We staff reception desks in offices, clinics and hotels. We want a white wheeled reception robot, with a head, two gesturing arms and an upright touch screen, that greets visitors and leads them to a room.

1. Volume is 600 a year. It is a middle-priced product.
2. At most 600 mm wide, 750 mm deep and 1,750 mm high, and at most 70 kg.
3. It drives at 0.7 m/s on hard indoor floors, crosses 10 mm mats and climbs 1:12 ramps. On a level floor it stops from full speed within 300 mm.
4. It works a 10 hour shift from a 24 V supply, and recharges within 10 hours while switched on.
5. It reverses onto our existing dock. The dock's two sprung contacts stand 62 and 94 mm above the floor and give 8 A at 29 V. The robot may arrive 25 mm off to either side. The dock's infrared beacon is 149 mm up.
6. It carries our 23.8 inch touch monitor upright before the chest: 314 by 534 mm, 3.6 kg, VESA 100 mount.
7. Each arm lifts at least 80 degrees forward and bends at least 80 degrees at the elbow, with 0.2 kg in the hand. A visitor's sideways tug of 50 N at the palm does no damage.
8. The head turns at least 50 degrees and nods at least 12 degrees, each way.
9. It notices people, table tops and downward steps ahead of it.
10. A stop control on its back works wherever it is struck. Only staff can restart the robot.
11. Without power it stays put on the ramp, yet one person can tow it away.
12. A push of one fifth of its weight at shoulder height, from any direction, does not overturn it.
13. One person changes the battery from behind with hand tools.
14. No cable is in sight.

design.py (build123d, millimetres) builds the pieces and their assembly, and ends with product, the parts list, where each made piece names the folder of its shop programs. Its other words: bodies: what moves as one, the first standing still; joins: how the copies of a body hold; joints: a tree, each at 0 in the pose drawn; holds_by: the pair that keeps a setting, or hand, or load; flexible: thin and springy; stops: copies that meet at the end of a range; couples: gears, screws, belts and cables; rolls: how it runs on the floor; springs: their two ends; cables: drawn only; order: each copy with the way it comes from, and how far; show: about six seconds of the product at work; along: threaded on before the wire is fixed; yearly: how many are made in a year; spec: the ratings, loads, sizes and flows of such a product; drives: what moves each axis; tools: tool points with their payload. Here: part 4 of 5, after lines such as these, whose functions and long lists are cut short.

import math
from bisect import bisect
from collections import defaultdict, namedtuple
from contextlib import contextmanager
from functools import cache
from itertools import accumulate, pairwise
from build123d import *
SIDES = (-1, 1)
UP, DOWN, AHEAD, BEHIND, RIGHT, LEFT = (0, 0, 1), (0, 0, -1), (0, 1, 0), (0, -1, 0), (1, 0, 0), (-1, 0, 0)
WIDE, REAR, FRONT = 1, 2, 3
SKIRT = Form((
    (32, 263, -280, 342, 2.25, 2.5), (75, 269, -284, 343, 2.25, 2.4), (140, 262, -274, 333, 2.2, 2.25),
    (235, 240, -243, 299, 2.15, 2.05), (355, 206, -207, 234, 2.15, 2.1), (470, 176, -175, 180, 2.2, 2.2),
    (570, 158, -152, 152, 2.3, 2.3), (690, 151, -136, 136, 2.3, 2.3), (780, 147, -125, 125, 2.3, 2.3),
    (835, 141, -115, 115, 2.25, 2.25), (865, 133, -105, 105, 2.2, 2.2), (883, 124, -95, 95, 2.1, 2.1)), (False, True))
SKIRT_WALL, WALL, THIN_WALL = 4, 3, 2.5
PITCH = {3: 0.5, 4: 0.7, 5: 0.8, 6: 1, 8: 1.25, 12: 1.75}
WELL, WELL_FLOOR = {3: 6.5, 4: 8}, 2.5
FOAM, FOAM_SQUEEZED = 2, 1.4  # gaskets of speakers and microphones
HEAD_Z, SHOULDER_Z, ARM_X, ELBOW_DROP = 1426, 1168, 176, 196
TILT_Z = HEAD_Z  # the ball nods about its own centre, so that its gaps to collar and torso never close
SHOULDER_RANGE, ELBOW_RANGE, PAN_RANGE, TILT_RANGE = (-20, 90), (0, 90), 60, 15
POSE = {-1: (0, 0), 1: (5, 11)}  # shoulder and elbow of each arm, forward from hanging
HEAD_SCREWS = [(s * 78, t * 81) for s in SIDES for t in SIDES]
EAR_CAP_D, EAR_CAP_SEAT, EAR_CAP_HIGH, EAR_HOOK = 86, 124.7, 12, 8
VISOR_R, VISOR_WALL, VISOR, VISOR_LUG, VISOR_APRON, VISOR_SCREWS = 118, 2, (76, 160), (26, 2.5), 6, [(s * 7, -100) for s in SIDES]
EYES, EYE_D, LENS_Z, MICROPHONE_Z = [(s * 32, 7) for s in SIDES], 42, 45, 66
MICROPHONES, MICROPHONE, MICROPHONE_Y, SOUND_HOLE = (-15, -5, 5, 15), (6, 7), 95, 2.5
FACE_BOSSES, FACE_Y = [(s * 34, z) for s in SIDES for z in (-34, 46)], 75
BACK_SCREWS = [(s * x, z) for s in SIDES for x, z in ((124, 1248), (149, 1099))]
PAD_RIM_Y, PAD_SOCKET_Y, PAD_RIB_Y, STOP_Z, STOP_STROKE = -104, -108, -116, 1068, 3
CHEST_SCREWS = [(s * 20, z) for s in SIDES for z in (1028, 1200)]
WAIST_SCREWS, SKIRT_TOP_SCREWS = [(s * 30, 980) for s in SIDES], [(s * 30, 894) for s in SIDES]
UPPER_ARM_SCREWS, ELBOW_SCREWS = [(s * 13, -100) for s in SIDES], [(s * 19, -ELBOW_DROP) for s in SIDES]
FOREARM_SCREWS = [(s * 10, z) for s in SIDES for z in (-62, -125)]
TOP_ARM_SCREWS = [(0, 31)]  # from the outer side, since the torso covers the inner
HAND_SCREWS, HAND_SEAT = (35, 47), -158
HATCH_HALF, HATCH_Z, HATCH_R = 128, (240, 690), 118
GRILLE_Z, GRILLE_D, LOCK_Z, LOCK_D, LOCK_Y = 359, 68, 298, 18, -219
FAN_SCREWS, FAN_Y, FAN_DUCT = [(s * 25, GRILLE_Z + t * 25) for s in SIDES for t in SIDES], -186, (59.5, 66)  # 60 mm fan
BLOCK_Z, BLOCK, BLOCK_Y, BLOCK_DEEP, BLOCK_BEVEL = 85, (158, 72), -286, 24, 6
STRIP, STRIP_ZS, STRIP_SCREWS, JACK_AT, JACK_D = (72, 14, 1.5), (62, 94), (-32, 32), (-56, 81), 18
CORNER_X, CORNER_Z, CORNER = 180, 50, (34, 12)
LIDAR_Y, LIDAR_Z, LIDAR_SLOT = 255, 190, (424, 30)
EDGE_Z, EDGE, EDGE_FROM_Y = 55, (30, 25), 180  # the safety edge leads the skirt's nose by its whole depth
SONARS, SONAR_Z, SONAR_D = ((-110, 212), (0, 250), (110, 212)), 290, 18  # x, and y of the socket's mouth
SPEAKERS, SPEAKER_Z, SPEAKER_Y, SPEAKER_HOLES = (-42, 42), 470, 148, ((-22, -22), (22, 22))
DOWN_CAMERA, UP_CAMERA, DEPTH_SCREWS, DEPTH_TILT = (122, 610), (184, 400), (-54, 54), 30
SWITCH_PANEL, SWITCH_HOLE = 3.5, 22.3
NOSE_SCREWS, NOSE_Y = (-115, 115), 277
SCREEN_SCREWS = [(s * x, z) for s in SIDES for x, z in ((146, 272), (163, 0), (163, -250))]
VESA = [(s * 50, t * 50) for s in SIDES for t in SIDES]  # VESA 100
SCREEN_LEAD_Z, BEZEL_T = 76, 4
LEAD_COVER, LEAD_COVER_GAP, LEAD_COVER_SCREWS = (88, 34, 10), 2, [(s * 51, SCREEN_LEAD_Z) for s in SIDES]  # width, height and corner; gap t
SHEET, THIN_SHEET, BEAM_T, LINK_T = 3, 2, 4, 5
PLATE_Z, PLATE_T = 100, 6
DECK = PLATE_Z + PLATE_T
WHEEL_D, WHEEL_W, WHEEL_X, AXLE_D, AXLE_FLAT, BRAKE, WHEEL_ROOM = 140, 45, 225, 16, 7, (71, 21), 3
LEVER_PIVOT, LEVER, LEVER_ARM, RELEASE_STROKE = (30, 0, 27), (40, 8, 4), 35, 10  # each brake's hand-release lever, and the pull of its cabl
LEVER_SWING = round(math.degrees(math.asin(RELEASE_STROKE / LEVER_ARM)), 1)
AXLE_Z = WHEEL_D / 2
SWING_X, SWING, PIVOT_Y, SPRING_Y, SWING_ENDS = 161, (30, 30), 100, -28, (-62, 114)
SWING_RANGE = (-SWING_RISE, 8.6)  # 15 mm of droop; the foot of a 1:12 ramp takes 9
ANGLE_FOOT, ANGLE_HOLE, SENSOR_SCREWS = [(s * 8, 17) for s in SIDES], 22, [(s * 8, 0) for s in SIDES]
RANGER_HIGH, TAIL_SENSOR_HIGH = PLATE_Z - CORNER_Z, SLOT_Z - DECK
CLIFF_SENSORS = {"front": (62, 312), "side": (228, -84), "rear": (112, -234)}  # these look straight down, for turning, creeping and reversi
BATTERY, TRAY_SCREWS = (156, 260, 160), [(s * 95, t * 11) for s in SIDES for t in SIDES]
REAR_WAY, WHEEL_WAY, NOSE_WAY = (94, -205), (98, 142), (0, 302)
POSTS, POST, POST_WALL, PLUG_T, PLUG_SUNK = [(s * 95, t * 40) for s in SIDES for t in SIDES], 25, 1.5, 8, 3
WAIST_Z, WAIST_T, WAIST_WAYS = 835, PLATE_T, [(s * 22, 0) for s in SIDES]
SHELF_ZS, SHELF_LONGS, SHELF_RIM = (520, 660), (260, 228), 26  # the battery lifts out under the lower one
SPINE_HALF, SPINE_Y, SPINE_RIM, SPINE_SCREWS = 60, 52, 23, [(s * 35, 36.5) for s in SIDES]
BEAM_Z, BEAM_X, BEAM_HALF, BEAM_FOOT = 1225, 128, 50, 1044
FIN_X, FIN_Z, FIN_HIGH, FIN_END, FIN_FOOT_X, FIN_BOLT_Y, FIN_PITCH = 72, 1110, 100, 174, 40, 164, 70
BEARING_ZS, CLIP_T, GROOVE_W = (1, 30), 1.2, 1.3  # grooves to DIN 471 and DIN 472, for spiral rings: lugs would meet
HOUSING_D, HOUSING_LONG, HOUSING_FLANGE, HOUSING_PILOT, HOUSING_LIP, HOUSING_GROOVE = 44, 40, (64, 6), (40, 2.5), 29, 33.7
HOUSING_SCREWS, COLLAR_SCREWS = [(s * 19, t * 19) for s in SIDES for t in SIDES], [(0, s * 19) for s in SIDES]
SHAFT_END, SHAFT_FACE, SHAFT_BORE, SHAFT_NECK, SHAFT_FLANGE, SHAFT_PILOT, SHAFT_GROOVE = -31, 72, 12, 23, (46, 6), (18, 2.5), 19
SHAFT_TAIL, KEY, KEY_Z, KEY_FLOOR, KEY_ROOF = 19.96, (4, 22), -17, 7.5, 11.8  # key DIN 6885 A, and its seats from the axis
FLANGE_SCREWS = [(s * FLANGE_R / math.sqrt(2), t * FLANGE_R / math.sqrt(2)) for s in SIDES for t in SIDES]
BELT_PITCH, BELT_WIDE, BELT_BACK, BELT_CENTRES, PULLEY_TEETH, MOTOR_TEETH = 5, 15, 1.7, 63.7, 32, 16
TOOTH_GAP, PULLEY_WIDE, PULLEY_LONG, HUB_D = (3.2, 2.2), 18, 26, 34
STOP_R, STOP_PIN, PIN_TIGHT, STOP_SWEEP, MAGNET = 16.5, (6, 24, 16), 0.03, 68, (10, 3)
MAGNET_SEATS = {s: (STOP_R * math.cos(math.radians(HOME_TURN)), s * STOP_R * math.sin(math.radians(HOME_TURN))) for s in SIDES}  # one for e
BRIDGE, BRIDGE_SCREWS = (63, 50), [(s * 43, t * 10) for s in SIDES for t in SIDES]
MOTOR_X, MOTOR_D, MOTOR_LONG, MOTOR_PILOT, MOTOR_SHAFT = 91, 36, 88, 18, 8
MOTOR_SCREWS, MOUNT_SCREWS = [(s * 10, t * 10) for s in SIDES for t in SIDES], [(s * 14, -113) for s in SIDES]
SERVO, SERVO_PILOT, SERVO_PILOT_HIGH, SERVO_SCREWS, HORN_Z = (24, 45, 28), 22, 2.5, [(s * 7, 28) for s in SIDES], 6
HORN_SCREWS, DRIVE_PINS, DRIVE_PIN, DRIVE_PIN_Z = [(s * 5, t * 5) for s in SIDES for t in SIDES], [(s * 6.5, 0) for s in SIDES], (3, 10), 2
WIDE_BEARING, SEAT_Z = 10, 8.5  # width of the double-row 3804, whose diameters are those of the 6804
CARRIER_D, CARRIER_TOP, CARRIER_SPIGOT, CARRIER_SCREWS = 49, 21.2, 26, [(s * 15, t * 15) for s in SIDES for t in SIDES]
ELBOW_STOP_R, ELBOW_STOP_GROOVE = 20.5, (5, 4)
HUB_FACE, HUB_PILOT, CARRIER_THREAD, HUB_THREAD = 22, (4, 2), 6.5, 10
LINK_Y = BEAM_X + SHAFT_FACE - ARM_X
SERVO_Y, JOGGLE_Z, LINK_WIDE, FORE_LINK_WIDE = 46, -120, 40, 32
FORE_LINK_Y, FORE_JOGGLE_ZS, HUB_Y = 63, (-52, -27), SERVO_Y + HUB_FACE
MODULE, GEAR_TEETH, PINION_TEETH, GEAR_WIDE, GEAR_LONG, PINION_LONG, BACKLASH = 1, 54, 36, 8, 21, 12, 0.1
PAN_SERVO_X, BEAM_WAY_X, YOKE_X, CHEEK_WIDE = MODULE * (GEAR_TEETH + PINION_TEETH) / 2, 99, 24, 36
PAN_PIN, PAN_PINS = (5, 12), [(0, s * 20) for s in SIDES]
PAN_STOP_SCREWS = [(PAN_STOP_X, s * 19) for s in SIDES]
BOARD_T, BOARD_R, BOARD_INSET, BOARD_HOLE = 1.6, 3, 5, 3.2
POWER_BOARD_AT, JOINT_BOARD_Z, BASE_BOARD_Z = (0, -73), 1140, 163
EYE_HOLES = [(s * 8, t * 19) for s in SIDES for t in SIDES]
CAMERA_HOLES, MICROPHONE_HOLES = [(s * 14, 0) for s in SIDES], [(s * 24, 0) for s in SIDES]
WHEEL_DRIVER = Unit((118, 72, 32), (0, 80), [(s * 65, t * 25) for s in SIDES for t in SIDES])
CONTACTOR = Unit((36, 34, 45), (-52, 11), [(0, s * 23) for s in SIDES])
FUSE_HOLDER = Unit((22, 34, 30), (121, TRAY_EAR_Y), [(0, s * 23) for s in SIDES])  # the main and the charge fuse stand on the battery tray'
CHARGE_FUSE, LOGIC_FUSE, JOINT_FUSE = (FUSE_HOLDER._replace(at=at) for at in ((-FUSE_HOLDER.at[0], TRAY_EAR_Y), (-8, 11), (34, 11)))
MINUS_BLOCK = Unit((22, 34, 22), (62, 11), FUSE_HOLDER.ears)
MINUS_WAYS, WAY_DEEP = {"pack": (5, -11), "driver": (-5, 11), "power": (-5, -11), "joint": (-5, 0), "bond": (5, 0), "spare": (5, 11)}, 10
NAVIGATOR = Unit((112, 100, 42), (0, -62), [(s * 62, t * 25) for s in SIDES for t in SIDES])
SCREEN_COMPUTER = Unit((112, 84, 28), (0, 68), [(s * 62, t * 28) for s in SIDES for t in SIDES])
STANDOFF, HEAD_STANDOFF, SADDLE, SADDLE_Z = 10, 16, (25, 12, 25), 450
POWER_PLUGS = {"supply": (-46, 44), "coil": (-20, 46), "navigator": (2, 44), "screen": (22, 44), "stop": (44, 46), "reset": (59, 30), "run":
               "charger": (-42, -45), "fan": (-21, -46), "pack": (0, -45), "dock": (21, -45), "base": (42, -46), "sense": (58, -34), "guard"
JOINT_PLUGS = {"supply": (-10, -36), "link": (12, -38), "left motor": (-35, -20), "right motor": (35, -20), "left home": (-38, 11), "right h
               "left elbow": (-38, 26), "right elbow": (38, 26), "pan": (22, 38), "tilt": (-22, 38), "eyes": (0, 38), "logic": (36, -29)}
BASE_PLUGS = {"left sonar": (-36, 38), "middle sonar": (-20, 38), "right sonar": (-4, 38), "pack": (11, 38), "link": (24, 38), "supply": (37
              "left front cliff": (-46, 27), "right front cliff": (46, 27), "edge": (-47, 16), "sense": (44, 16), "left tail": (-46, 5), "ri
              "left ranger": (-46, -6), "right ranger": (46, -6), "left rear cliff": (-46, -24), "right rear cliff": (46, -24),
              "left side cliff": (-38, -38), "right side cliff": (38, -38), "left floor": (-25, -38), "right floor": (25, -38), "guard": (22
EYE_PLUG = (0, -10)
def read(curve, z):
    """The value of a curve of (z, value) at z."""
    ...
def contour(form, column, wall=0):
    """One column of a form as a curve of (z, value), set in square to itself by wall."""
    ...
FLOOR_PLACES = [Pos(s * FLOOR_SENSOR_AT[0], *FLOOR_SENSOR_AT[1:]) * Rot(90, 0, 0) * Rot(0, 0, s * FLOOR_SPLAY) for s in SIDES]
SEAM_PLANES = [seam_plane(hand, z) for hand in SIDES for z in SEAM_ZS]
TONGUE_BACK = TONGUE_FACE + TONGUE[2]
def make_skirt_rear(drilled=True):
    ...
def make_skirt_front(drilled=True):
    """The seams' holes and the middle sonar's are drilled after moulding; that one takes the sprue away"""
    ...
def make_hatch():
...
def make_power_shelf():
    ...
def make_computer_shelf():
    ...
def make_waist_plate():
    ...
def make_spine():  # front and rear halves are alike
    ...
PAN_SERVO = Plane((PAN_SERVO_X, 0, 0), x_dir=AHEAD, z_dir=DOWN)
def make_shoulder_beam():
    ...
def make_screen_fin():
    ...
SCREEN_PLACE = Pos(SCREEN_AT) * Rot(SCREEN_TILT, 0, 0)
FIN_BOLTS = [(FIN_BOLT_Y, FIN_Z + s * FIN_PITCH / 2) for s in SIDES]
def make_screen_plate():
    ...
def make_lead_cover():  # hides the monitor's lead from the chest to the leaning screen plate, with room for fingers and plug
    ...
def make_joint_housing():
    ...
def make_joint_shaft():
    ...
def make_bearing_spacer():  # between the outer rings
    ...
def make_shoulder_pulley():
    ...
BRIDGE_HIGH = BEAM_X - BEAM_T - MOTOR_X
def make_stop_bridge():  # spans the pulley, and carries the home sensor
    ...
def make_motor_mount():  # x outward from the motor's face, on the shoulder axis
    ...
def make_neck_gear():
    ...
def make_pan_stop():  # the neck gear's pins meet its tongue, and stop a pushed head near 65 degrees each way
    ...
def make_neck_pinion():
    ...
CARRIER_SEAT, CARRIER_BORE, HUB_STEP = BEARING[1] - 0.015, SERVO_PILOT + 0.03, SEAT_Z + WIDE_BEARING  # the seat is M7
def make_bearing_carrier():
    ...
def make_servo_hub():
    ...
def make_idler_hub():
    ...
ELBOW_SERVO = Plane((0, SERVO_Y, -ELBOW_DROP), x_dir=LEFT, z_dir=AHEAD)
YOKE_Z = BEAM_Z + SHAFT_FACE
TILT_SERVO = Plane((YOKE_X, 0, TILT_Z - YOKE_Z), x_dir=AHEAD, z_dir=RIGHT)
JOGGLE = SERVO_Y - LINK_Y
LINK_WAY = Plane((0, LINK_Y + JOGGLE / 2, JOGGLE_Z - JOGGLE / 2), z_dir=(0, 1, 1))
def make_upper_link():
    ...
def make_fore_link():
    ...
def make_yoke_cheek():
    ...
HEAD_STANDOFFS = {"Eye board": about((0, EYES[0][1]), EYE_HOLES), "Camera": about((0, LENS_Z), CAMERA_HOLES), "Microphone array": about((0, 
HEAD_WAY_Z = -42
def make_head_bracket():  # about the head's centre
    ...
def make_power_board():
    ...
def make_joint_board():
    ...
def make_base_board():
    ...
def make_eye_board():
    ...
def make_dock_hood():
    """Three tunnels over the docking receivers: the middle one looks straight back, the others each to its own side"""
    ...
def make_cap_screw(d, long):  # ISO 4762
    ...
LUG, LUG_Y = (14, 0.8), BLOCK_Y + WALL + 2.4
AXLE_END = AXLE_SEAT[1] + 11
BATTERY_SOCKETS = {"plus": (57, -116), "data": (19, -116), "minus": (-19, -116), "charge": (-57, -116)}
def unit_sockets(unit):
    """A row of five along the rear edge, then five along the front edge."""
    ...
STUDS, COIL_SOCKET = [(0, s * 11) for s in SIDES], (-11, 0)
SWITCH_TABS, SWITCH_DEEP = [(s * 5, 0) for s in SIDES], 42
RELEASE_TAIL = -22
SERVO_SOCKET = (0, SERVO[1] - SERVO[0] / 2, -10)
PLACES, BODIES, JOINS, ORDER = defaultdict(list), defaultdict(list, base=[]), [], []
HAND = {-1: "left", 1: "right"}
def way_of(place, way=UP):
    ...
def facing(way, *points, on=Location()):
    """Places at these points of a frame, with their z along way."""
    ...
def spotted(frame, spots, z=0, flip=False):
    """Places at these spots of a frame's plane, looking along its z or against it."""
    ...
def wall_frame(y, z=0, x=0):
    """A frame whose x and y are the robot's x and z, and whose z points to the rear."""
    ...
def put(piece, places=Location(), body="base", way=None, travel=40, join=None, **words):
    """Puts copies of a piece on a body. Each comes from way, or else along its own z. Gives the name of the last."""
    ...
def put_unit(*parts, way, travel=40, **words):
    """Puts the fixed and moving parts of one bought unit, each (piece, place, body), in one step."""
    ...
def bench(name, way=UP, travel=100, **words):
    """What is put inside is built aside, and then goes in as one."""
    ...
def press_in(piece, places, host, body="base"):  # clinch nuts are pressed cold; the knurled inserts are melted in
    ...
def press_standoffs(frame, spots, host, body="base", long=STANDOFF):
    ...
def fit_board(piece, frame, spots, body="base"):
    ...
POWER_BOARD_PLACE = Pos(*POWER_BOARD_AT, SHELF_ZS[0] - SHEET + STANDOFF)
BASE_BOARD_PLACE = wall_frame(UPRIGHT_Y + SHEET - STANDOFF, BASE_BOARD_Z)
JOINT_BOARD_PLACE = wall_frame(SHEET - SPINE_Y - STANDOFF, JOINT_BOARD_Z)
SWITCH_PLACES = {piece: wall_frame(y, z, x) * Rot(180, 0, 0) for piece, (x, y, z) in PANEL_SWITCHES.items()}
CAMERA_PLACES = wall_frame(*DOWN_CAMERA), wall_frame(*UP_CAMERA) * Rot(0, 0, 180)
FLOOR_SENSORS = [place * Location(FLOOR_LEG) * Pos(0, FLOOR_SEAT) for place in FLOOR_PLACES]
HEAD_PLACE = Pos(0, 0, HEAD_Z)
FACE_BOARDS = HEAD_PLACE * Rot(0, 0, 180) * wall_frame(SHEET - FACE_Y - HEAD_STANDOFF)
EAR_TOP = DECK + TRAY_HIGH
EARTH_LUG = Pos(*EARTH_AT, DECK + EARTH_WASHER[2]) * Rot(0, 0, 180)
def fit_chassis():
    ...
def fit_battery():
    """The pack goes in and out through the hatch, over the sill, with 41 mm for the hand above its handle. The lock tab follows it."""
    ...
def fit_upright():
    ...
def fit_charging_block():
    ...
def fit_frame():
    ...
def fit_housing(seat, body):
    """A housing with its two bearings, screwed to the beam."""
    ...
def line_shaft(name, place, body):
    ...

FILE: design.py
def fit_carrier(seat, body, moving, turn=0, groove=0, driven=True):
    """A carrier with its bearing and hub, screwed on from the link's back. The idler's hub floats along the axis."""
    name, out, back = f"carrier {len(PLACES['Bearing carrier']) + 1}", way_of(seat), way_of(seat, DOWN)
    hub, bearing = seat * Rot(0, 0, turn), seat * Pos(0, 0, SEAT_Z)
    with bench(name, out, 20):
        carrier = put("Bearing carrier", seat * Rot(0, 0, groove), body)
        if driven:
            with bench(f"{name} hub", out, 25):
                host = put("Servo hub", hub, moving)
                put("Dowel 3x10", spotted(hub, DRIVE_PINS, DRIVE_PIN_Z), moving, back, 10, (host, "press"))
                outer, _ = put_unit(("Wide outer ring", bearing, body), ("Wide inner ring", bearing, moving), way=back, travel=20)
                put("Shaft circlip", hub * Pos(0, 0, SEAT_Z - CLIP_T), moving, back, 10)
            put("Bore circlip", seat * Pos(0, 0, HUB_STEP), body, travel=10)
        else:
            outer, _ = put_unit(("Outer ring", bearing, body), ("Inner ring", bearing, moving), way=out, travel=15)
        JOINS.append([outer, carrier, "press"])
    put("Button screw M3x10", spotted(seat, CARRIER_SCREWS, flip=True), body, travel=15)


def fit_servo(seat, body, moving, turn=0, plate=LINK_T, **words):
    put_unit(("Servo", seat, body), ("Servo horn", seat * Rot(0, 0, turn), moving), way=way_of(seat, DOWN), **words)
    put("Button screw M3x10", spotted(seat, SERVO_SCREWS, plate), body, travel=10)


def arm_frames(s):
    shoulder = Pos(0, 0, SHOULDER_Z) * Rot(POSE[s][0], 0, 0)
    outward = Pos(s * ARM_X, 0, 0) * Rot(0, 0, -90 * s)
    return (shoulder * Location(Plane((s * BEAM_X, 0, 0), x_dir=(0, -1, -1), z_dir=(s, 0, 0))), shoulder * outward,
            shoulder * Pos(0, 0, -ELBOW_DROP) * Rot(POSE[s][1], 0, 0) * outward)


def close_arm(name, frame, body, spots, link_y):
    """The outer half shell with its inserts. The two halves clamp the link between their bosses."""
    with bench(f"{body} shell", way_of(frame, AHEAD), 60):
        outer = put(f"{name} outer", frame, body)
        press_in("Insert M3", spotted(frame * wall_frame(link_y + LINK_T), spots), outer, body)
    return outer


def fit_arm(s):
    (shaft, upper, fore), arm, forearm = arm_frames(s), f"{HAND[s]} upper arm", f"{HAND[s]} forearm"
    outward, inward, elbow = (s, 0, 0), (-s, 0, 0), upper * Location(ELBOW_SERVO)
    with bench(f"{HAND[s]} arm", outward, 80):
        put("Upper link", upper, arm)
        put("Link grommet", upper * Location(LINK_WAY.offset(LINK_T)), arm, travel=15)
        line_shaft(put("Joint shaft", shaft, arm, inward), shaft, arm)
        put("Cap screw M4x10", spotted(shaft, FLANGE_SCREWS, SHAFT_FACE + LINK_T), arm)
        fit_carrier(elbow, arm, forearm, s * POSE[s][1], 45 * s - 135)
        fit_servo(elbow, arm, forearm, s * POSE[s][1])
        with bench(f"{arm} inner shell", inward, 130):
            inner = put("Upper arm inner", upper, arm)
            press_in("Insert M3", spotted(upper * wall_frame(LINK_Y), TOP_ARM_SCREWS, flip=True), inner, arm)
        put("Cap screw M3x6", spotted(upper * wall_frame(SERVO_Y - WELL_FLOOR), ELBOW_SCREWS), arm)
        close_arm("Upper arm", upper, arm, UPPER_ARM_SCREWS, LINK_Y)
        put("Cap screw M3x12", spotted(upper * wall_frame(LINK_Y - WELL_FLOOR), UPPER_ARM_SCREWS)
            + spotted(upper * wall_frame(LINK_Y + LINK_T + WELL_FLOOR), TOP_ARM_SCREWS, flip=True), arm)
        with bench(f"{HAND[s]} hand", outward):
            hand = put(f"{HAND[s].title()} hand", fore, forearm)
            press_in("Insert M3", spotted(fore, [(0, y) for y in HAND_SCREWS], HAND_SEAT), hand, forearm)
            with bench(f"{HAND[s]} fore link"):
                link = put("Fore link", fore, forearm)
                put("Dowel 4x10", fore * wall_frame(HUB_Y + LINK_T + 1, -ELBOW_STOP_R), forearm, travel=15, join=(link, "press"))
            put("Button screw M3x10", spotted(fore, [(0, y) for y in HAND_SCREWS], HAND_SEAT + LINK_T), forearm)
        put("Cap screw M3x12", spotted(fore * wall_frame(HUB_Y + LINK_T), HORN_SCREWS, flip=True), forearm)
        outer = close_arm("Forearm", fore, forearm, FOREARM_SCREWS, FORE_LINK_Y)
        put("Forearm inner", fore, forearm, inward, 60)
        put("Cap screw M3x12", spotted(fore * wall_frame(FORE_LINK_Y - WELL_FLOOR), FOREARM_SCREWS), forearm, travel=60)
        put("Elbow cover", fore, forearm, outward, join=(outer, "glue"))
    put("Shaft circlip", shaft * Pos(0, 0, BEARING_ZS[0] - CLIP_T), arm, inward)
    put("Key", shaft, arm, way_of(shaft, RIGHT), 10)
    end = shaft * Pos(0, 0, SHAFT_END)
    with bench(f"{HAND[s]} pulley", inward, 30):
        pulley = put("Shoulder pulley", end, arm)
        put("Stop pin", spotted(end, [(-STOP_R, 0)], STOP_PIN[2] - STOP_PIN[1] - 0.5), arm, inward, join=(pulley, "press"))
        put("Home magnet", spotted(end, [MAGNET_SEATS[s]]), arm, inward, join=(pulley, "glue"))
    put("Set screw M5x6", facing(RIGHT, (KEY_FLOOR + KEY[0] + 6, 0, (PULLEY_WIDE + PULLEY_LONG) / 2), on=end), arm, travel=12)


def fit_shoulder_motor(s):
    rotor, outward, inward = f"{HAND[s]} shoulder motor", (s, 0, 0), (-s, 0, 0)
    mount = Pos(s * MOTOR_X, 0, SHOULDER_Z) * Rot(0, 0, 90 - 90 * s)
    face = mount * Location(Plane.YZ)
    motor, gap = face * Pos(0, -BELT_CENTRES), BEAM_X + SHAFT_END - MOTOR_X
    with bench(f"{HAND[s]} motor unit", BEHIND):
        plate = put("Motor mount", mount)
        press_in("Clinch nut M4", spotted(face, MOUNT_SCREWS, BRIDGE_HIGH - SHEET, True), plate)
        put_unit(("Shoulder motor", motor), ("Motor shaft", motor, rotor), way=inward)
        put("Button screw M3x8", spotted(motor, MOTOR_SCREWS, SHEET))
        put("Motor pulley", motor * Pos(0, 0, gap), rotor)
        put("Set screw M4x5", facing(RIGHT, (MOTOR_SHAFT / 2 + 4.5, 0, gap + (PULLEY_WIDE + PULLEY_LONG) / 2), on=motor), rotor)
    put("Belt", face * Pos(0, 0, gap + PULLEY_WIDE / 2), in_place="wound")  # it is slipped over both pulleys while the mount is loose
    put("Cap screw M4x10", spotted(face, MOUNT_SCREWS, BEAM_X - MOTOR_X), way=outward, travel=15)
    feet, sensor = face * Pos(0, 0, BRIDGE_HIGH) * Rot(0, 180, 0), spotted(face, [(0, -STOP_R)], flip=True)
    with bench(f"{HAND[s]} bridge", path=[[-36 * s, 0, 0], [0, -110, 0]]):
        put("Stop bridge", feet)
        put("Grommet 16", face * Pos(0, 0, SHEET), travel=35)
        put("Home sensor", sensor)
    put("Cap screw M4x8", spotted(feet, BRIDGE_SCREWS, SHEET), travel=15)


def fit_girdle():
    top = Pos(0, 0, BEAM_Z)
    put("Shoulder beam", top)
    put("Beam grommet", top * Pos(BEAM_WAY_X, 0), travel=15)
    fit_housing(top, "neck")
    seat, mesh = top * Location(PAN_SERVO), 180 / PINION_TEETH
    fit_servo(seat, "base", "pan servo", mesh, BEAM_T)
    put("Neck collar", top * Pos(0, 0, HOUSING_LONG))
    put("Button screw M3x8", spotted(top, COLLAR_SCREWS, HOUSING_LONG + THIN_WALL), travel=60)
    shaft = top * Rot(0, 0, 180)
    line_shaft(put("Joint shaft", shaft, "neck", travel=120), shaft, "neck")
    put("Shaft circlip", top * Pos(0, 0, BEARING_ZS[0] - CLIP_T), "neck", DOWN)
    put("Key", shaft, "neck", LEFT, 10)
    stop = top * Pos(0, 0, -BEAM_T - LINK_T)
    put("Pan stop", stop, way=DOWN)
    put("Cap screw M5x10", spotted(stop, PAN_STOP_SCREWS, flip=True))
    gear = shaft * Pos(0, 0, SHAFT_END + GEAR_LONG) * Rot(180, 0, 0)
    with bench("pinned neck gear", DOWN, 40):
        wheel = put("Neck gear", gear, "neck")
        put("Pan pin", spotted(gear, PAN_PINS, GEAR_WIDE - PAN_PIN[1]), "neck", UP, 15, (wheel, "press"))
    put("Set screw M5x6", facing(RIGHT, (KEY_FLOOR + KEY[0] + 6, 0, (GEAR_WIDE + GEAR_LONG) / 2), on=gear), "neck", travel=20)
    pinion = seat * Rot(0, 0, mesh) * Pos(0, 0, HORN_Z + PINION_LONG)
    put("Neck pinion", pinion * Rot(180, 0, 0), "pan servo", DOWN)
    put("Cap screw M3x16", spotted(pinion, HORN_SCREWS), "pan servo")
    for s in SIDES:
        fit_housing(Location(Plane((s * BEAM_X, 0, SHOULDER_Z), x_dir=AHEAD, z_dir=(s, 0, 0))), f"{HAND[s]} upper arm")
        fit_arm(s)
    for s in SIDES:
        fit_shoulder_motor(s)


def fit_skirt():
    with bench("front skirt", AHEAD, 400):
        shell = put("Skirt front")
        press_in("Insert M4", facing(BEHIND, *((x, NOSE_Y, DECK + ANGLE_HOLE) for x in NOSE_SCREWS)), shell)
        for mouth in (wall_frame(y, SONAR_Z, x) for x, y in SONARS):
            sleeve = put("Sonar sleeve", mouth, join=(shell, "press"))
            put("Sonar", mouth, join=(sleeve, "press"))
        for piece, place in SWITCH_PLACES.items():
            handle = [("Release handle", place, "brake release")] * (piece == "Release housing")
            put_unit((piece, place), *handle, way=AHEAD, travel=50)
            put("Switch nut", spotted(place, [(0, 0)], -SWITCH_PANEL, True), travel=50)
        for piece, frame, spots in (*(("Speaker", wall_frame(SPEAKER_Y, SPEAKER_Z, x), SPEAKER_HOLES) for x in SPEAKERS),
                                    *(("Depth camera", place, [(x, 0) for x in DEPTH_SCREWS]) for place in CAMERA_PLACES)):
            press_in("Insert M3", spotted(frame, spots), shell)
            if piece == "Speaker":
                put("Speaker gasket", frame * Pos(0, 0, -FOAM_SQUEEZED), join=(shell, "glue"))
            put(piece, frame)
            put("Button screw M3x6", spotted(frame, spots, 2))
        for side, place, sensor in zip(HAND.values(), FLOOR_PLACES, FLOOR_SENSORS):
            press_in("Insert M3", spotted(place, SENSOR_SCREWS), shell)
            with bench(f"{side} floor sensor", BEHIND, 40):
                put("Floor bracket", place)
                put("Floor sensor", sensor)
                put("Button screw M3x8", spotted(sensor, SENSOR_SCREWS, -THIN_SHEET, True), travel=10)
            put("Button screw M3x6", spotted(place, SENSOR_SCREWS, THIN_SHEET))
        for piece in ("Lidar window", "Camera window", "Lower window", "Safety edge"):
            put(piece, way=AHEAD, travel=320, join=(shell, "glue"))
    put("Cap screw M4x10", [facing(AHEAD, (0, SHEET, ANGLE_HOLE), on=place)[0] for place in NOSE_BRACKETS])
    with bench("rear skirt", BEHIND, 320):
        shell = put("Skirt rear")
        for piece in ("Slot window", "Left sensor window", "Right sensor window"):
            put(piece, way=BEHIND, join=(shell, "glue"))
        press_in("Short insert M3", [Location(plane.offset(-TONGUE_BACK)) * Rot(180, 0, 0) for plane in SEAM_PLANES], shell)
    put("Button screw M3x6", [Location(plane) for plane in SEAM_PLANES], travel=15)
    for side in SIDES:
        put("Cap screw M4x10", spotted(wall_frame(side * (SPINE_Y + WELL_FLOOR)), SKIRT_TOP_SCREWS, flip=side > 0))


def fit_torso():
    for side, piece in ((1, "Waist front"), (-1, "Waist rear")):
        put(piece, way=(0, side, 0), travel=150)
        put("Cap screw M4x10", spotted(wall_frame(side * (SPINE_Y + WELL_FLOOR)), WAIST_SCREWS, flip=side > 0), travel=60)
    with bench("chest", AHEAD, 200):
        press_in("Insert M4", spotted(wall_frame(0), BACK_SCREWS), put("Chest shell"))
    put("Cap screw M4x10", spotted(wall_frame(SPINE_Y + WELL_FLOOR), CHEST_SCREWS, flip=True), travel=80)
    put("Back shell", way=BEHIND, travel=150)
    put("Cap screw M4x10", spotted(wall_frame(-WELL_FLOOR), BACK_SCREWS), travel=90)
    put("Stop pad", body="stop pad", way=BEHIND, travel=70, join=("Pad stem-1", "glue"))

def fit_head():
    flange = Pos(0, 0, YOKE_Z)
    cheeks = [flange * Rot(0, 0, turn) for turn in (180, 0)]
    idle, driven = seats = [cheek * Location(TILT_SERVO) for cheek in cheeks]
    with bench("yoke"):
        put("Neck visor", HEAD_PLACE, "neck")
        for s, cheek, seat in zip(SIDES, cheeks, seats):
            with bench(f"{HAND[s]} cheek"):
                put("Yoke cheek", cheek, "neck")
                fit_carrier(seat, "neck", "head", driven=s > 0)
            put("Button screw M3x8", spotted(seat, VISOR_SCREWS, LINK_T + VISOR_LUG[1]), "neck", travel=15)
    put("Cap screw M4x10", spotted(flange, FLANGE_SCREWS, LINK_T), "neck", travel=180)
    fit_servo(driven, "neck", "head", path=[[-10, 0, 0], [0, 0, 60]])
    put("Idler hub", idle, "head")
    with bench("head bracket", AHEAD):
        bracket = put("Head bracket", HEAD_PLACE, "head")
        for piece, z in (("Grommet 16", LENS_Z), ("Grommet 16", MICROPHONE_Z), ("Grommet 22", HEAD_WAY_Z)):
            put(piece, spotted(HEAD_PLACE * wall_frame(FACE_Y), [(0, z)], flip=True), "head", travel=15)
        for spots in HEAD_STANDOFFS.values():
            press_standoffs(FACE_BOARDS * Pos(0, 0, -HEAD_STANDOFF), spots, bracket, "head", HEAD_STANDOFF)
        for piece, z, spots in (("Eye board", EYES[0][1], EYE_HOLES), ("Camera", LENS_Z, CAMERA_HOLES), ("Microphone array", MICROPHONE_Z, MICROPHONE_HOLES)):
            fit_board(piece, FACE_BOARDS * Pos(0, z), spots, "head")
    put("Cap screw M3x12", [place for seat in seats for place in spotted(seat, HORN_SCREWS, HUB_FACE + SHEET)], "head")
    with bench("face", AHEAD, 150):
        shell = put("Head front", HEAD_PLACE, "head")
        press_in("Insert M3", spotted(HEAD_PLACE * wall_frame(0), HEAD_SCREWS), shell, "head")
        press_in("Insert M4", spotted(HEAD_PLACE * wall_frame(FACE_Y), FACE_BOSSES), shell, "head")
        put("Microphone gasket", spotted(HEAD_PLACE * wall_frame(MICROPHONE_Y + FOAM_SQUEEZED, MICROPHONE_Z), [(x, 0) for x in MICROPHONES]), "head", join=(shell, "glue"))
        put("Face window", HEAD_PLACE, "head", AHEAD, join=(shell, "glue"))
    put("Cap screw M4x10", spotted(HEAD_PLACE * wall_frame(FACE_Y - SHEET), FACE_BOSSES), "head", travel=90)
    put("Head rear", HEAD_PLACE, "head", BEHIND, 100)
    put("Cap screw M3x8", spotted(HEAD_PLACE * wall_frame(-WELL_FLOOR), HEAD_SCREWS), "head", travel=70)
    for s in SIDES:
        ear = put("Ear ring", HEAD_PLACE * ear_place(s), "head", join=("Head front-1", "snap"))
        JOINS.append([ear, "Head rear-1", "snap"])
        put("Ear cap", HEAD_PLACE * ear_place(s) * Pos(0, 0, EAR_CAP_SEAT), "head", join=(ear, "glue"))


def fit_screen():
    forward, back = way_of(SCREEN_PLACE, AHEAD), SCREEN_PLACE * wall_frame(0)
    with bench("screen", AHEAD):
        put("Screen case", SCREEN_PLACE)
        put("Touch panel", SCREEN_PLACE * Rot(0, 0, 180) * wall_frame(-WALL))
        put("Screen bezel", SCREEN_PLACE, way=forward)
        put("Tapping screw 2.9x9.5", spotted(back, SCREEN_SCREWS))
        with bench("screen plate", way_of(back), 20):
            plate = put("Screen plate", SCREEN_PLACE)
            for s in SIDES:
                press_in("Clinch nut M5", facing((-s, 0, 0), *((s * (FIN_X - 2 * SHEET - 0.05), y, z) for y, z in FIN_BOLTS)), plate)
        put("Cap screw M4x12", spotted(back, VESA, SHEET))
        put("Lead cover", way=way_of(back))
        put("Button screw M3x6", spotted(back, LEAD_COVER_SCREWS, 2 * SHEET))
    for s in SIDES:
        put("Cap screw M5x10", facing((s, 0, 0), *((s * FIN_X, y, z) for y, z in FIN_BOLTS)))


def fit_hatch():
    hinge = [0, read(contour(SKIRT, REAR), HATCH_Z[1]) + SKIRT_WALL, HATCH_Z[1]]
    with bench("hatch", turn={"at": hinge, "axis": list(RIGHT), "angle": -6}, path=[[0, -2, -9], [0, -150, 0]]):
        hatch = put("Hatch")
        put("Grille", way=BEHIND, join=(hatch, "glue"))
        put("Fan", wall_frame(FAN_Y + 15, GRILLE_Z), way=AHEAD)
        put("Tapping screw 3.5x22", spotted(wall_frame(FAN_Y + 15), FAN_SCREWS, flip=True))
    put("Lock", wall_frame(LOCK_Y, LOCK_Z))


for stage in (fit_chassis, fit_upright, fit_charging_block, fit_frame, fit_skirt, fit_torso, fit_head, fit_screen, fit_battery, fit_hatch):
    stage()


# ---------------------------------------------------------------- harness


def lead(d, *route, colour="black"):
    """A cable along straight runs with round bends. A body's name in the route says what carries the corners after it."""
    body, corners = "base", []
    for item in route:
        if isinstance(item, str):
            body = item
        else:
            corners.append((body, Vector(item)))
    runs = [b - a for (_, a), (_, b) in pairwise(corners)]
    ways = [run.normalized() for run in runs]
    cuts = [0, *(4.5 * d * math.tan(math.radians(a.get_angle(b)) / 2) for a, b in pairwise(ways)), 0]
    room = [min(1, 0.95 * run.length / (a + b + 0.01)) for run, (a, b) in zip(runs, pairwise(cuts))]
    through = [(*corners[0], ways[0])]
    for k, (body, corner) in enumerate(corners[1:-1], 1):
        cut = cuts[k] * min(room[k - 1], room[k])
        if cut > 0.5:
            through.append((body, corner - ways[k - 1] * cut, ways[k - 1]))
        through.append((body, corner + ways[k] * cut, ways[k]))
    through.append((*corners[-1], ways[-1]))
    return {"d": d, "finish": f"{colour} rubber", "through": [[body, [round(v, 2) for v in point], [round(v, 3) for v in way]] for body, point, way in through]}


def out_of(frame, spot, lift, z=BOARD_T):
    """The two corners by which a lead leaves a socket, square to its face."""
    return [(frame * Pos(*spot, z + h)).position for h in (0, lift)]


def into(*socket):
    return out_of(*socket)[::-1]


def on_unit(unit, spot, lift, high=5):
    level = EAR_TOP if unit in (FUSE_HOLDER, CHARGE_FUSE) else SHELF_ZS[unit in (NAVIGATOR, SCREEN_COMPUTER)]
    return Pos(*unit.at, level), unit_sockets(unit)[spot] if isinstance(spot, int) else spot, lift, unit.size[2] + high


def stud(unit, k, lift):
    return on_unit(unit, STUDS[k], lift, 8)


def minus(way, lift):
    return on_unit(MINUS_BLOCK, MINUS_WAYS[way], lift, -WAY_DEEP)


def power(plug, lift, pole=0):
    return POWER_BOARD_PLACE * Pos(2 * pole, 0), POWER_PLUGS[plug], lift


def joint(plug, lift=16):
    return JOINT_BOARD_PLACE, JOINT_PLUGS[plug], lift


def base(plug, lift=15):
    return BASE_BOARD_PLACE, BASE_PLUGS[plug], lift


def pack(socket, lift):
    return Pos(0, 0, DECK + THIN_SHEET), BATTERY_SOCKETS[socket], lift, BATTERY[2] + 5


def riser(s, t, lane, *heights):
    """One of nine lanes through a saddle: behind (t = -1), between (0) or before (1) the posts of a side. All keep out of the battery's way."""
    return [(s * (POSTS[-1][0] + 7 * (lane % 3 - 1)), t * (POSTS[-1][1] + POST) + 7 * (lane // 3 - 1), z) for z in heights]


def through_plate(way, s, u, v, *heights):
    return [(s * (way[0] + u), way[1] + v, z) for z in heights]


def behind_tray(s, x, *heights):
    return [(s * x, -142, z) for z in heights]


def through_waist(s, u, v, top=880):
    return [(s * WAIST_WAYS[1][0] + u, v, z) for z in (790, top)]


def main_leads():
    switch = SWITCH_PLACES["Main switch"]
    return [
        lead(5, *out_of(*pack("plus", 72)), *into(*stud(FUSE_HOLDER, 0, 73)), colour="red"),
        lead(5, *out_of(*stud(FUSE_HOLDER, 1, 73)), (121, 62, 345), *riser(1, 1, 2, 410, 700), *into(switch, SWITCH_TABS[1], -25, -SWITCH_DEEP), colour="red"),
        lead(5, *out_of(*stud(CONTACTOR, 0, 36)), *riser(-1, 0, 8, 609, 735), *into(switch, SWITCH_TABS[0], -45, -SWITCH_DEEP), colour="red"),
        lead(5, *out_of(*stud(CONTACTOR, 1, 30)), *into(*on_unit(WHEEL_DRIVER, 1, 46)), colour="red"),
        lead(5, *out_of(*stud(CONTACTOR, 0, 28)), *into(*stud(LOGIC_FUSE, 1, 43)), colour="red"),
        lead(5, *out_of(*stud(CONTACTOR, 1, 42)), *into(*stud(JOINT_FUSE, 1, 57)), colour="red"),
        lead(5, *out_of(*pack("minus", 70)), *riser(-1, -1, 0, 410, 622), (10, -72, 632), *into(*minus("pack", 100))),
        lead(5, *out_of(*minus("driver", 60)), *into(*on_unit(WHEEL_DRIVER, 2, 35))),
        lead(5, *out_of(*minus("bond", 42)), *riser(1, 0, 5, 574, 470), (108, 0, 400), *((EARTH_LUG * Pos(LUG[0] + out, 0, 2.2)).position for out in (20, 0)), colour="green")]


def release_cable(s):
    """A Bowden cable from the release handle to the lever of one brake."""
    start = (SWITCH_PLACES["Release housing"] * Pos(2.6 * s, 0, RELEASE_TAIL)).position
    lever_x, lever_z = WHEEL_X - LEVER_PIVOT[2] - LEVER[2] / 2, AXLE_Z + LEVER_PIVOT[0] + LEVER_ARM
    return lead(5, "brake release", start, "base", (start.X, 62, start.Z), (s * 118, 62, start.Z + 12 * (1 + s)), (s * 118, 62, 430), (s * 140, 0, 300),
                f"{HAND[s]} swing", (s * 140, 0, lever_z), f"{HAND[s]} brake lever", (s * lever_x, 0, lever_z))


def power_leads():
    brake_x, brake_y = WHEEL_X - (WHEEL_W + BRAKE[1]) / 2, 14
    brake_top = AXLE_Z + math.sqrt(BRAKE[0] ** 2 / 4 - brake_y ** 2)
    return [
        lead(3, *out_of(*stud(LOGIC_FUSE, 0, 24)), *into(*power("supply", 53, -1)), colour="red"),
        lead(3, *out_of(*minus("power", 60)), *into(*power("supply", 63, 1))),
        lead(3, *out_of(*power("coil", 60)), *into(*on_unit(CONTACTOR, COIL_SOCKET, 19))),
        lead(3, *out_of(*power("run", 52)), (78, -35, 584), (78, 60, 584), *into(*on_unit(WHEEL_DRIVER, 7, 24)), colour="grey"),
        lead(3, *out_of(*pack("charge", 62)), *into(*stud(CHARGE_FUSE, 0, 63)), colour="red"),
        lead(3, *out_of(*stud(CHARGE_FUSE, 1, 68)), *riser(-1, -1, 2, 410, 570), *into(*power("pack", 41, -1)), colour="red"),
        *(lead(3, (STRIP_SCREWS[1] + LUG[0], LUG_Y + 0.4, z), (58, LUG_Y + 0.4, z), (70, -258, 78 + 2 * t), *through_plate(REAR_WAY, 1, -4, -2 * t, 78 + 2 * t, 135),
               *behind_tray(1, 92 + 2 * t, 260, 360), *riser(1, -1, 1 + t, 420, 562), *into(*power("dock", 33, -t)), colour=colour)
          for z, t, colour in zip(STRIP_ZS, SIDES, ("black", "red"))),
        lead(4, (JACK_AT[0], BLOCK_Y + 18, JACK_AT[1]), (JACK_AT[0], -255, JACK_AT[1]), *through_plate(REAR_WAY, -1, -4, 0, 78, 135), *behind_tray(-1, 92, 260, 360),
             *riser(-1, -1, 4, 420, 562), *into(*power("charger", 33))),
        lead(2.5, (-20, FAN_Y + 15, GRILLE_Z), (-20, -156, GRILLE_Z), (-21, -139, 500), (-21, -139, 555), *into(*power("fan", 26))),
        lead(3, *out_of(*power("base", 40)), *riser(1, -1, 1, 569, 420), *behind_tray(1, 98, 360, 260), (85, -224, 201), *into(*base("supply"))),
        lead(4, *out_of(*power("navigator", 85)), *riser(-1, 0, 0, 614, 732), *into(*on_unit(NAVIGATOR, 5, 25))),
        lead(4, *out_of(*power("screen", 90)), *riser(-1, 0, 6, 619, 718), *into(*on_unit(SCREEN_COMPUTER, 0, 25))),
        *(lead(3, *out_of(*start), (-50, 8 + 2 * pole, 626), *riser(-1, 0, lane, 626, 735), *through_waist(-1, -5, 2 * pole, 960), (-72 + 2 * pole, -10, 1020),
               (-72 + 2 * pole, -84, 1050), (-34 + 2 * pole, -84, 1092), *into(JOINT_BOARD_PLACE * Pos(2 * pole, 0), JOINT_PLUGS["supply"], 23), colour=colour)
          for start, lane, pole, colour in ((stud(JOINT_FUSE, 0, 68), 4, -1, "red"), (minus("joint", 94), 7, 1, "black"))),
        lead(2, *out_of(*power("joint", 60, -0.6)), *riser(-1, -1, 6, 589, 720), (-60, -58, 765), *through_waist(-1, -2, -7, 960), (-20, -20, 1000), (66, -16, 1020),
             (66, -76, 1050), (52, -76, 1090), *into(*joint("logic", 15)), colour="red"),
        lead(3, *out_of(*power("guard", 50)), *riser(-1, -1, 1, 579, 420), *behind_tray(-1, 98, 360, 260), (-84, -228, 134), *into(*base("guard", 19))),
        lead(3, *out_of(*power("stop", 95)), *riser(-1, 0, 2, 623, 740), *through_waist(-1, 3, -5, 1000), (-6, 6, 1035), (0, 6, STOP_Z), (0, 36 - SPINE_Y, STOP_Z)),
        lead(3, *out_of(*power("reset", 70)), *riser(1, 0, 6, 599, 718), *into(SWITCH_PLACES["Reset button"], (0, 0), -30, -SWITCH_DEEP)),
        *(lead(6, f"{HAND[s]} swing", (s * (WHEEL_X - AXLE_END), 0, AXLE_Z), (s * 92, 0, AXLE_Z), "base", *through_plate(WHEEL_WAY, s, 0, 0, AXLE_Z, 200),
               *riser(s, 1, 7, 400, 587), *into(*on_unit(WHEEL_DRIVER, 7 + 2 * s, 30))) for s in SIDES),
        *(lead(3, f"{HAND[s]} swing", (s * brake_x, brake_y, brake_top), (s * brake_x, brake_y, 150), "base", (s * 150, 90, 175), *riser(s, 1, 3, 400, 597),
               *into(*on_unit(WHEEL_DRIVER, 7 + s, 40))) for s in SIDES)]


def along_deck(s, x, plug, lift=15, start=150):
    """From the front of the chassis, past the battery tray, to a plug of the base board."""
    z = BASE_BOARD_Z + BASE_PLUGS[plug][1]
    return [(s * x, start, z), (s * x, -175, z), (s * 85, BASE_BOARD_PLACE.position.Y - BOARD_T - lift, z), *into(*base(plug, lift))]


def sensor_leads(s, corner, tail, floor):
    side, (front_x, front_y), (side_x, side_y), (rear_x, rear_y), under = HAND[s], *CLIFF_SENSORS.values(), PLATE_Z - 4
    return [
        lead(2.5, *((floor * Pos(0, v, 4)).position for v in (6, 20)), *riser(s, 1, 5, 540, 400), *along_deck(s, 128, f"{side} floor", start=70), colour="grey"),
        lead(2.5, (s * (side_x - 14), side_y, under), (s * 94, side_y, under), (s * 94, -150, 80), *through_plate(REAR_WAY, s, 0, 6, 80, 132), (s * 76, -226, 128),
             *into(*base(f"{side} side cliff", 18)), colour="grey"),
        lead(2.5, *((corner * Pos(s * u, -4, RANGER_HIGH)).position for u in (14, 28)), (s * 125, -202, CORNER_Z), *through_plate(REAR_WAY, s, 4, 3, CORNER_Z, 157),
             *into(*base(f"{side} ranger", 18)), colour="grey"),
        lead(2.5, *((tail * Pos(s * u, -4, TAIL_SENSOR_HIGH)).position for u in (14, 24)), (s * 84, -226, 168), *into(*base(f"{side} tail", 17)), colour="grey"),
        lead(2.5, (s * (rear_x - 14), rear_y, under), (s * 84, rear_y, under), (s * 84, rear_y, 68), *through_plate(REAR_WAY, s, 3, -4, 68, 139),
             *into(*base(f"{side} rear cliff", 18)), colour="grey"),
        lead(2.5, (s * (front_x - 14), front_y, under), (s * 40, front_y, under), (s * 22, 306, 82), *through_plate(NOSE_WAY, s, 4, -2, 82, 126), (s * 85, 296, 126),
             (s * 85, 215, 126), *along_deck(s, 124, f"{side} front cliff"), colour="grey")]


def data_leads():
    sonars = zip(SONARS, ("left sonar", "middle sonar", "right sonar"), ((-1, 120, 15), (-1, 124, 20), (1, 120, 19)))
    down, up = (place * Rot(-DEPTH_TILT, 0, 0) for place in CAMERA_PLACES)
    return [
        *(lead(3, (x, y - 10, SONAR_Z), (x, y - 35, SONAR_Z), *along_deck(s, lane, plug, lift), colour="grey") for (x, y), plug, (s, lane, lift) in sonars),
        *(one for places in zip(SIDES, RANGER_BRACKETS, TAIL_BRACKETS, FLOOR_SENSORS) for one in sensor_leads(*places)),
        lead(2.5, (0, read(contour(SKIRT, FRONT), EDGE_Z), EDGE_Z), *through_plate(NOSE_WAY, 1, 0, 4, EDGE_Z, 130), (-88, 298, 130), (-88, 215, 130),
             *along_deck(-1, 124, "edge"), colour="grey"),
        lead(3, *out_of(*pack("data", 45)), (62, -150, 318), (66, -226, 240), *into(*base("pack", 17)), colour="grey"),
        lead(3, *out_of(*power("sense", 47)), *riser(1, -1, 5, 576, 420), *behind_tray(1, 104, 360, 260), (88, -224, 179), *into(*base("sense")), colour="grey"),
        lead(3, *out_of(*base("link", 22)), (80, -231, 201), *behind_tray(1, 86, 260, 360), *riser(1, -1, 3, 420, 605), (50, -62, 605),
             *into(*on_unit(WHEEL_DRIVER, 3, 48)), colour="grey"),
        lead(3, *out_of(*on_unit(WHEEL_DRIVER, 4, 60)), *riser(1, 0, 1, 617, 726), *into(*on_unit(NAVIGATOR, 9, 19)), colour="grey"),
        lead(4, (0, LIDAR_Y - 28, 163), (0, 185, 163), (108, 165, 230), *riser(1, 1, 8, 400, 745), (40, 72, 745), *into(*on_unit(NAVIGATOR, 8, 38)), colour="grey"),
        lead(4, *out_of(up, (0, 0), 22, 14), (100, 140, 382), (110, 80, 440), (110, 80, 600), (104, 82, 753), (62, 78, 753), (62, -96, 753),
             *into(*on_unit(NAVIGATOR, 3, 46)), colour="grey"),
        lead(4, *out_of(down, (0, 0), 22, 14), (94, 82, 618), (94, 82, 736), (30, 82, 736), *into(*on_unit(NAVIGATOR, 7, 29)), colour="grey"),
        *(lead(2.5, (x + s * 16, SPEAKER_Y - 17, SPEAKER_Z), (s * 89, SPEAKER_Y - 17, SPEAKER_Z), (s * 89, 92, 540), (s * 89, 92, 708),
               *into(*on_unit(SCREEN_COMPUTER, 7 + 2 * s, 15))) for s, x in zip(SIDES, SPEAKERS)),
        lead(4, *out_of(*on_unit(NAVIGATOR, 6, 22)), *into(*on_unit(SCREEN_COMPUTER, 2, 36)), colour="grey"),
        lead(3, *out_of(*on_unit(NAVIGATOR, 4, 25)), *through_waist(1, 3, -4, 960), (70, -10, 1020), (70, -82, 1050), (30, -82, 1088), *into(*joint("link", 21)), colour="grey"),
        lead(6, *out_of(*on_unit(SCREEN_COMPUTER, 1, 45)), *through_waist(-1, 2, 4, 930), (0, 18, 1000), (0, 18, STOP_Z),
             (SCREEN_PLACE * Pos(0, WALL + 3, SCREEN_LEAD_Z)).position, colour="grey")]


def arm_leads(s):
    upper, arm, back = arm_frames(s)[1], f"{HAND[s]} upper arm", JOINT_BOARD_PLACE.position.Y - BOARD_T - 16
    lane, socket_z, motor_z = SERVO_Y + SERVO_SOCKET[2], SERVO_SOCKET[1] - ELBOW_DROP, SHOULDER_Z - BELT_CENTRES
    return [
        lead(4, (s * 14, 0, motor_z - 15), (s * 14, 0, 1070), (s * 80, 0, 1070), (s * 80, back, 1100), *into(*joint(f"{HAND[s]} motor"))),
        lead(2.5, (s * (MOTOR_X - 14), 0, SHOULDER_Z - STOP_R), (s * 67, 0, SHOULDER_Z - STOP_R), (s * 67, back, SHOULDER_Z - STOP_R), *into(*joint(f"{HAND[s]} home")),
             colour="grey"),
        lead(3, *out_of(*joint(f"{HAND[s]} elbow")), (s * 72, back, SHOULDER_Z), (s * 72, 0, SHOULDER_Z), arm,
             *((upper * Pos(0, lane + out, z)).position for out, z in ((5.5, 0), (5.5, JOGGLE_Z + 4), (-4, JOGGLE_Z - JOGGLE), (0, socket_z + 8), (0, socket_z))))]


def neck_leads():
    back, boards, way_z = JOINT_BOARD_PLACE.position.Y - BOARD_T - 16, FACE_BOARDS.position.Y, HEAD_Z + HEAD_WAY_Z

    def up_neck(u, v, low):
        return [(u, v, low), "neck", (u, v, YOKE_Z + 30)]

    def over_tilt(x):  # beside the servo, on the tilt axis
        return [(x, 0, TILT_Z - 40), (x, 0, TILT_Z), "head", (x, 45, TILT_Z)]

    return [
        lead(3, (PAN_SERVO_X + SERVO_SOCKET[1], 0, BEAM_Z - SERVO_SOCKET[2]), (BEAM_WAY_X, 0, BEAM_Z - SERVO_SOCKET[2]), (BEAM_WAY_X, 0, 1206), (70, back, 1200),
             *into(*joint("pan"))),
        lead(3, *out_of(*joint("tilt")), (-68, back, 1182), (-68, -2.5, 1182), *up_neck(-2.5, -2.5, 1182), (14, -32, TILT_Z - 30), (14, -32, TILT_Z + 49), (14, 0, TILT_Z + 49),
             (YOKE_X + SERVO_SOCKET[2], 0, TILT_Z + SERVO_SOCKET[1])),
        lead(3, *out_of(*joint("eyes", 22)), (-74, back - 6, 1178), (-74, 2.5, 1178), *up_neck(-2.5, 2.5, 1178), *over_tilt(-17), (-5, 45, way_z), (-3, boards + 15, way_z),
             *into(FACE_BOARDS * Pos(0, EYES[0][1]), EYE_PLUG, 16)),
        lead(3, *out_of(*on_unit(SCREEN_COMPUTER, 3, 50)), *through_waist(1, -4, 2), (18, 32, 960), (18, 32, 1125), *up_neck(2.5, -2.5, 1165), *over_tilt(-9),
             (0, 50, HEAD_Z + LENS_Z), (0, boards - 4, HEAD_Z + LENS_Z), colour="grey"),
        lead(3, *out_of(*on_unit(SCREEN_COMPUTER, 4, 50)), *through_waist(1, 3, 4), (25, 32, 960), (25, 32, 1130), *up_neck(2.5, 2.5, 1170), *over_tilt(-13),
             (0, 42, HEAD_Z + MICROPHONE_Z), (0, boards, HEAD_Z + MICROPHONE_Z), colour="grey")]


# ---------------------------------------------------------------- the product

def made(folder, material, finish):
    return {"folder": folder, "material": material, "finish": finish}


def tapped(d, spots, z0, z1, pitch=None, male=False):
    return [{"male": male, "d": d, "pitch": pitch or PITCH[d], "from": [x, y, z0], "to": [x, y, z1]} for x, y in spots]


def hinge(name, on, moves, at, axis=RIGHT, **words):
    return {"name": name, "type": "hinge", "on": on, "moves": moves, "at": list(at), "axis": list(axis), **words}


def side_joints(s):
    side, (shoulder, elbow) = HAND[s], POSE[s]
    # The swing rises over a bump, and droops only over a dip in the floor, or at the foot of a ramp.
    return [hinge(f"{side} swing", "base", f"{side} swing", (s * SWING_X, PIVOT_Y, AXLE_Z), range=list(SWING_RANGE)),
            hinge(f"{side} wheel", f"{side} swing", f"{side} wheel", (s * WHEEL_X, 0, AXLE_Z), LEFT),
            hinge(f"{side} brake lever", f"{side} swing", f"{side} brake lever", (s * (WHEEL_X - LEVER_PIVOT[2]), 0, AXLE_Z + LEVER_PIVOT[0]), (0, -s, 0), range=[0, LEVER_SWING]),
            hinge(f"{side} shoulder", "base", f"{side} upper arm", (s * BEAM_X, 0, SHOULDER_Z), range=[v - shoulder for v in SHOULDER_RANGE]),
            hinge(f"{side} shoulder motor", "base", f"{side} shoulder motor", (s * MOTOR_X, 0, SHOULDER_Z - BELT_CENTRES)),
            hinge(f"{side} elbow", f"{side} upper arm", f"{side} forearm", (arm_frames(s)[2] * Pos(0, SERVO_Y, 0)).position, range=[v - elbow for v in ELBOW_RANGE])]


if __name__ == "__main__":
    assembly = Compound(children=[
        *[place * make_skirt_rear() for place in PLACES["Skirt rear"]],  # Skirt rear
        *[place * make_skirt_front() for place in PLACES["Skirt front"]],  # Skirt front
        *[place * make_hatch() for place in PLACES["Hatch"]],  # Hatch
        *[place * make_back_shell() for place in PLACES["Back shell"]],  # Back shell
        *[place * make_chest_shell() for place in PLACES["Chest shell"]],  # Chest shell
        *[place * make_head_rear() for place in PLACES["Head rear"]],  # Head rear
        *[place * make_head_front() for place in PLACES["Head front"]],  # Head front
        *[place * make_ear_cap() for place in PLACES["Ear cap"]],  # Ear cap
        *[place * make_upper_arm_inner() for place in PLACES["Upper arm inner"]],  # Upper arm inner
        *[place * make_upper_arm_outer() for place in PLACES["Upper arm outer"]],  # Upper arm outer
        *[place * make_forearm_inner() for place in PLACES["Forearm inner"]],  # Forearm inner
        *[place * make_forearm_outer() for place in PLACES["Forearm outer"]],  # Forearm outer
        *[place * make_left_hand() for place in PLACES["Left hand"]],  # Left hand
        *[place * make_right_hand() for place in PLACES["Right hand"]],  # Right hand
        *[place * make_screen_case() for place in PLACES["Screen case"]],  # Screen case
        *[place * make_screen_bezel() for place in PLACES["Screen bezel"]],  # Screen bezel
        *[place * make_waist_rear() for place in PLACES["Waist rear"]],  # Waist rear
        *[place * make_waist_front() for place in PLACES["Waist front"]],  # Waist front
        *[place * make_ear_ring() for place in PLACES["Ear ring"]],  # Ear ring
        *[place * make_elbow_cover() for place in PLACES["Elbow cover"]],  # Elbow cover
        *[place * make_neck_collar() for place in PLACES["Neck collar"]],  # Neck collar
        *[place * make_grille() for place in PLACES["Grille"]],  # Grille
        *[place * make_stop_pad() for place in PLACES["Stop pad"]],  # Stop pad
        *[place * make_charging_block() for place in PLACES["Charging block"]],  # Charging block
        *[place * make_face_window() for place in PLACES["Face window"]],  # Face window
        *[place * make_slot_window() for place in PLACES["Slot window"]],  # Slot window
        *[place * make_lidar_window() for place in PLACES["Lidar window"]],  # Lidar window
        *[place * make_camera_window() for place in PLACES["Camera window"]],  # Camera window
        *[place * make_lower_window() for place in PLACES["Lower window"]],  # Lower window
        *[place * make_left_sensor_window() for place in PLACES["Left sensor window"]],  # Left sensor window
        *[place * make_right_sensor_window() for place in PLACES["Right sensor window"]],  # Right sensor window
        *[place * make_dock_hood() for place in PLACES["Dock hood"]],  # Dock hood
        *[place * make_neck_visor() for place in PLACES["Neck visor"]],  # Neck visor
        *[place * make_lead_cover() for place in PLACES["Lead cover"]],  # Lead cover
        *[place * make_pad_guide() for place in PLACES["Pad guide"]],  # Pad guide
        *[place * make_pad_stem() for place in PLACES["Pad stem"]],  # Pad stem
        *[place * make_contact_strip() for place in PLACES["Contact strip"]],  # Contact strip
        *[place * make_base_plate() for place in PLACES["Base plate"]],  # Base plate

        *[place * make_post() for place in PLACES["Post"]],  # Post
        *[place * make_post_plug() for place in PLACES["Post plug"]],  # Post plug
        *[place * make_screen_fin() for place in PLACES["Screen fin"]],  # Screen fin
        *[place * make_screen_plate() for place in PLACES["Screen plate"]],  # Screen plate
        *[place * make_angle_bracket() for place in PLACES["Angle bracket"]],  # Angle bracket
        *[place * make_floor_bracket() for place in PLACES["Floor bracket"]],  # Floor bracket
        *[place * make_pivot_bracket() for place in PLACES["Pivot bracket"]],  # Pivot bracket
        *[place * make_battery_tray() for place in PLACES["Battery tray"]],  # Battery tray
        *[place * make_battery_strap() for place in PLACES["Battery strap"]],  # Battery strap
        *[place * make_lidar_stand() for place in PLACES["Lidar stand"]],  # Lidar stand
        *[place * make_rear_upright() for place in PLACES["Rear upright"]],  # Rear upright
        *[place * make_lock_tab() for place in PLACES["Lock tab"]],  # Lock tab
        *[place * make_stop_bridge() for place in PLACES["Stop bridge"]],  # Stop bridge
        *[place * make_pan_stop() for place in PLACES["Pan stop"]],  # Pan stop
        *[place * make_pivot_pin() for place in PLACES["Pivot pin"]],  # Pivot pin
        *[place * make_wheel_spring() for place in PLACES["Wheel spring"]],  # Wheel spring
        *[place * make_joint_shaft() for place in PLACES["Joint shaft"]],  # Joint shaft
        *[place * make_power_shelf() for place in PLACES["Power shelf"]],  # Power shelf
        *[place * make_computer_shelf() for place in PLACES["Computer shelf"]],  # Computer shelf
        *[place * make_waist_plate() for place in PLACES["Waist plate"]],  # Waist plate
        *[place * make_spine() for place in PLACES["Spine"]],  # Spine
        *[place * make_motor_mount() for place in PLACES["Motor mount"]],  # Motor mount
        *[place * make_yoke_cheek() for place in PLACES["Yoke cheek"]],  # Yoke cheek
        *[place * make_head_bracket() for place in PLACES["Head bracket"]],  # Head bracket
        *[place * make_swing_arm() for place in PLACES["Swing arm"]],  # Swing arm
        *[place * make_joint_housing() for place in PLACES["Joint housing"]],  # Joint housing
        *[place * make_bearing_spacer() for place in PLACES["Bearing spacer"]],  # Bearing spacer
        *[place * make_shoulder_pulley() for place in PLACES["Shoulder pulley"]],  # Shoulder pulley
        *[place * make_neck_gear() for place in PLACES["Neck gear"]],  # Neck gear
        *[place * make_bearing_carrier() for place in PLACES["Bearing carrier"]],  # Bearing carrier
        *[place * make_servo_hub() for place in PLACES["Servo hub"]],  # Servo hub
        *[place * make_idler_hub() for place in PLACES["Idler hub"]],  # Idler hub
        *[place * make_neck_pinion() for place in PLACES["Neck pinion"]],  # Neck pinion
        *[place * make_shoulder_beam() for place in PLACES["Shoulder beam"]],  # Shoulder beam
        *[place * make_upper_link() for place in PLACES["Upper link"]],  # Upper link
        *[place * make_fore_link() for place in PLACES["Fore link"]],  # Fore link
        *[place * make_power_board() for place in PLACES["Power board"]],  # Power board
        *[place * make_joint_board() for place in PLACES["Joint board"]],  # Joint board
        *[place * make_base_board() for place in PLACES["Base board"]],  # Base board
        *[place * make_eye_board() for place in PLACES["Eye board"]],  # Eye board
        *[place * make_cap_screw(3, 6) for place in PLACES["Cap screw M3x6"]],  # Cap screw M3x6
        *[place * make_cap_screw(3, 8) for place in PLACES["Cap screw M3x8"]],  # Cap screw M3x8
        *[place * make_cap_screw(3, 12) for place in PLACES["Cap screw M3x12"]],  # Cap screw M3x12
        *[place * make_cap_screw(3, 16) for place in PLACES["Cap screw M3x16"]],  # Cap screw M3x16
        *[place * make_cap_screw(4, 8) for place in PLACES["Cap screw M4x8"]],  # Cap screw M4x8
        *[place * make_cap_screw(4, 10) for place in PLACES["Cap screw M4x10"]],  # Cap screw M4x10
        *[place * make_cap_screw(4, 12) for place in PLACES["Cap screw M4x12"]],  # Cap screw M4x12
        *[place * make_cap_screw(5, 8) for place in PLACES["Cap screw M5x8"]],  # Cap screw M5x8
        *[place * make_cap_screw(5, 10) for place in PLACES["Cap screw M5x10"]],  # Cap screw M5x10
        *[place * make_cap_screw(5, 12) for place in PLACES["Cap screw M5x12"]],  # Cap screw M5x12
        *[place * make_cap_screw(6, 10) for place in PLACES["Cap screw M6x10"]],  # Cap screw M6x10
        *[place * make_cap_screw(6, 80) for place in PLACES["Cap screw M6x80"]],  # Cap screw M6x80
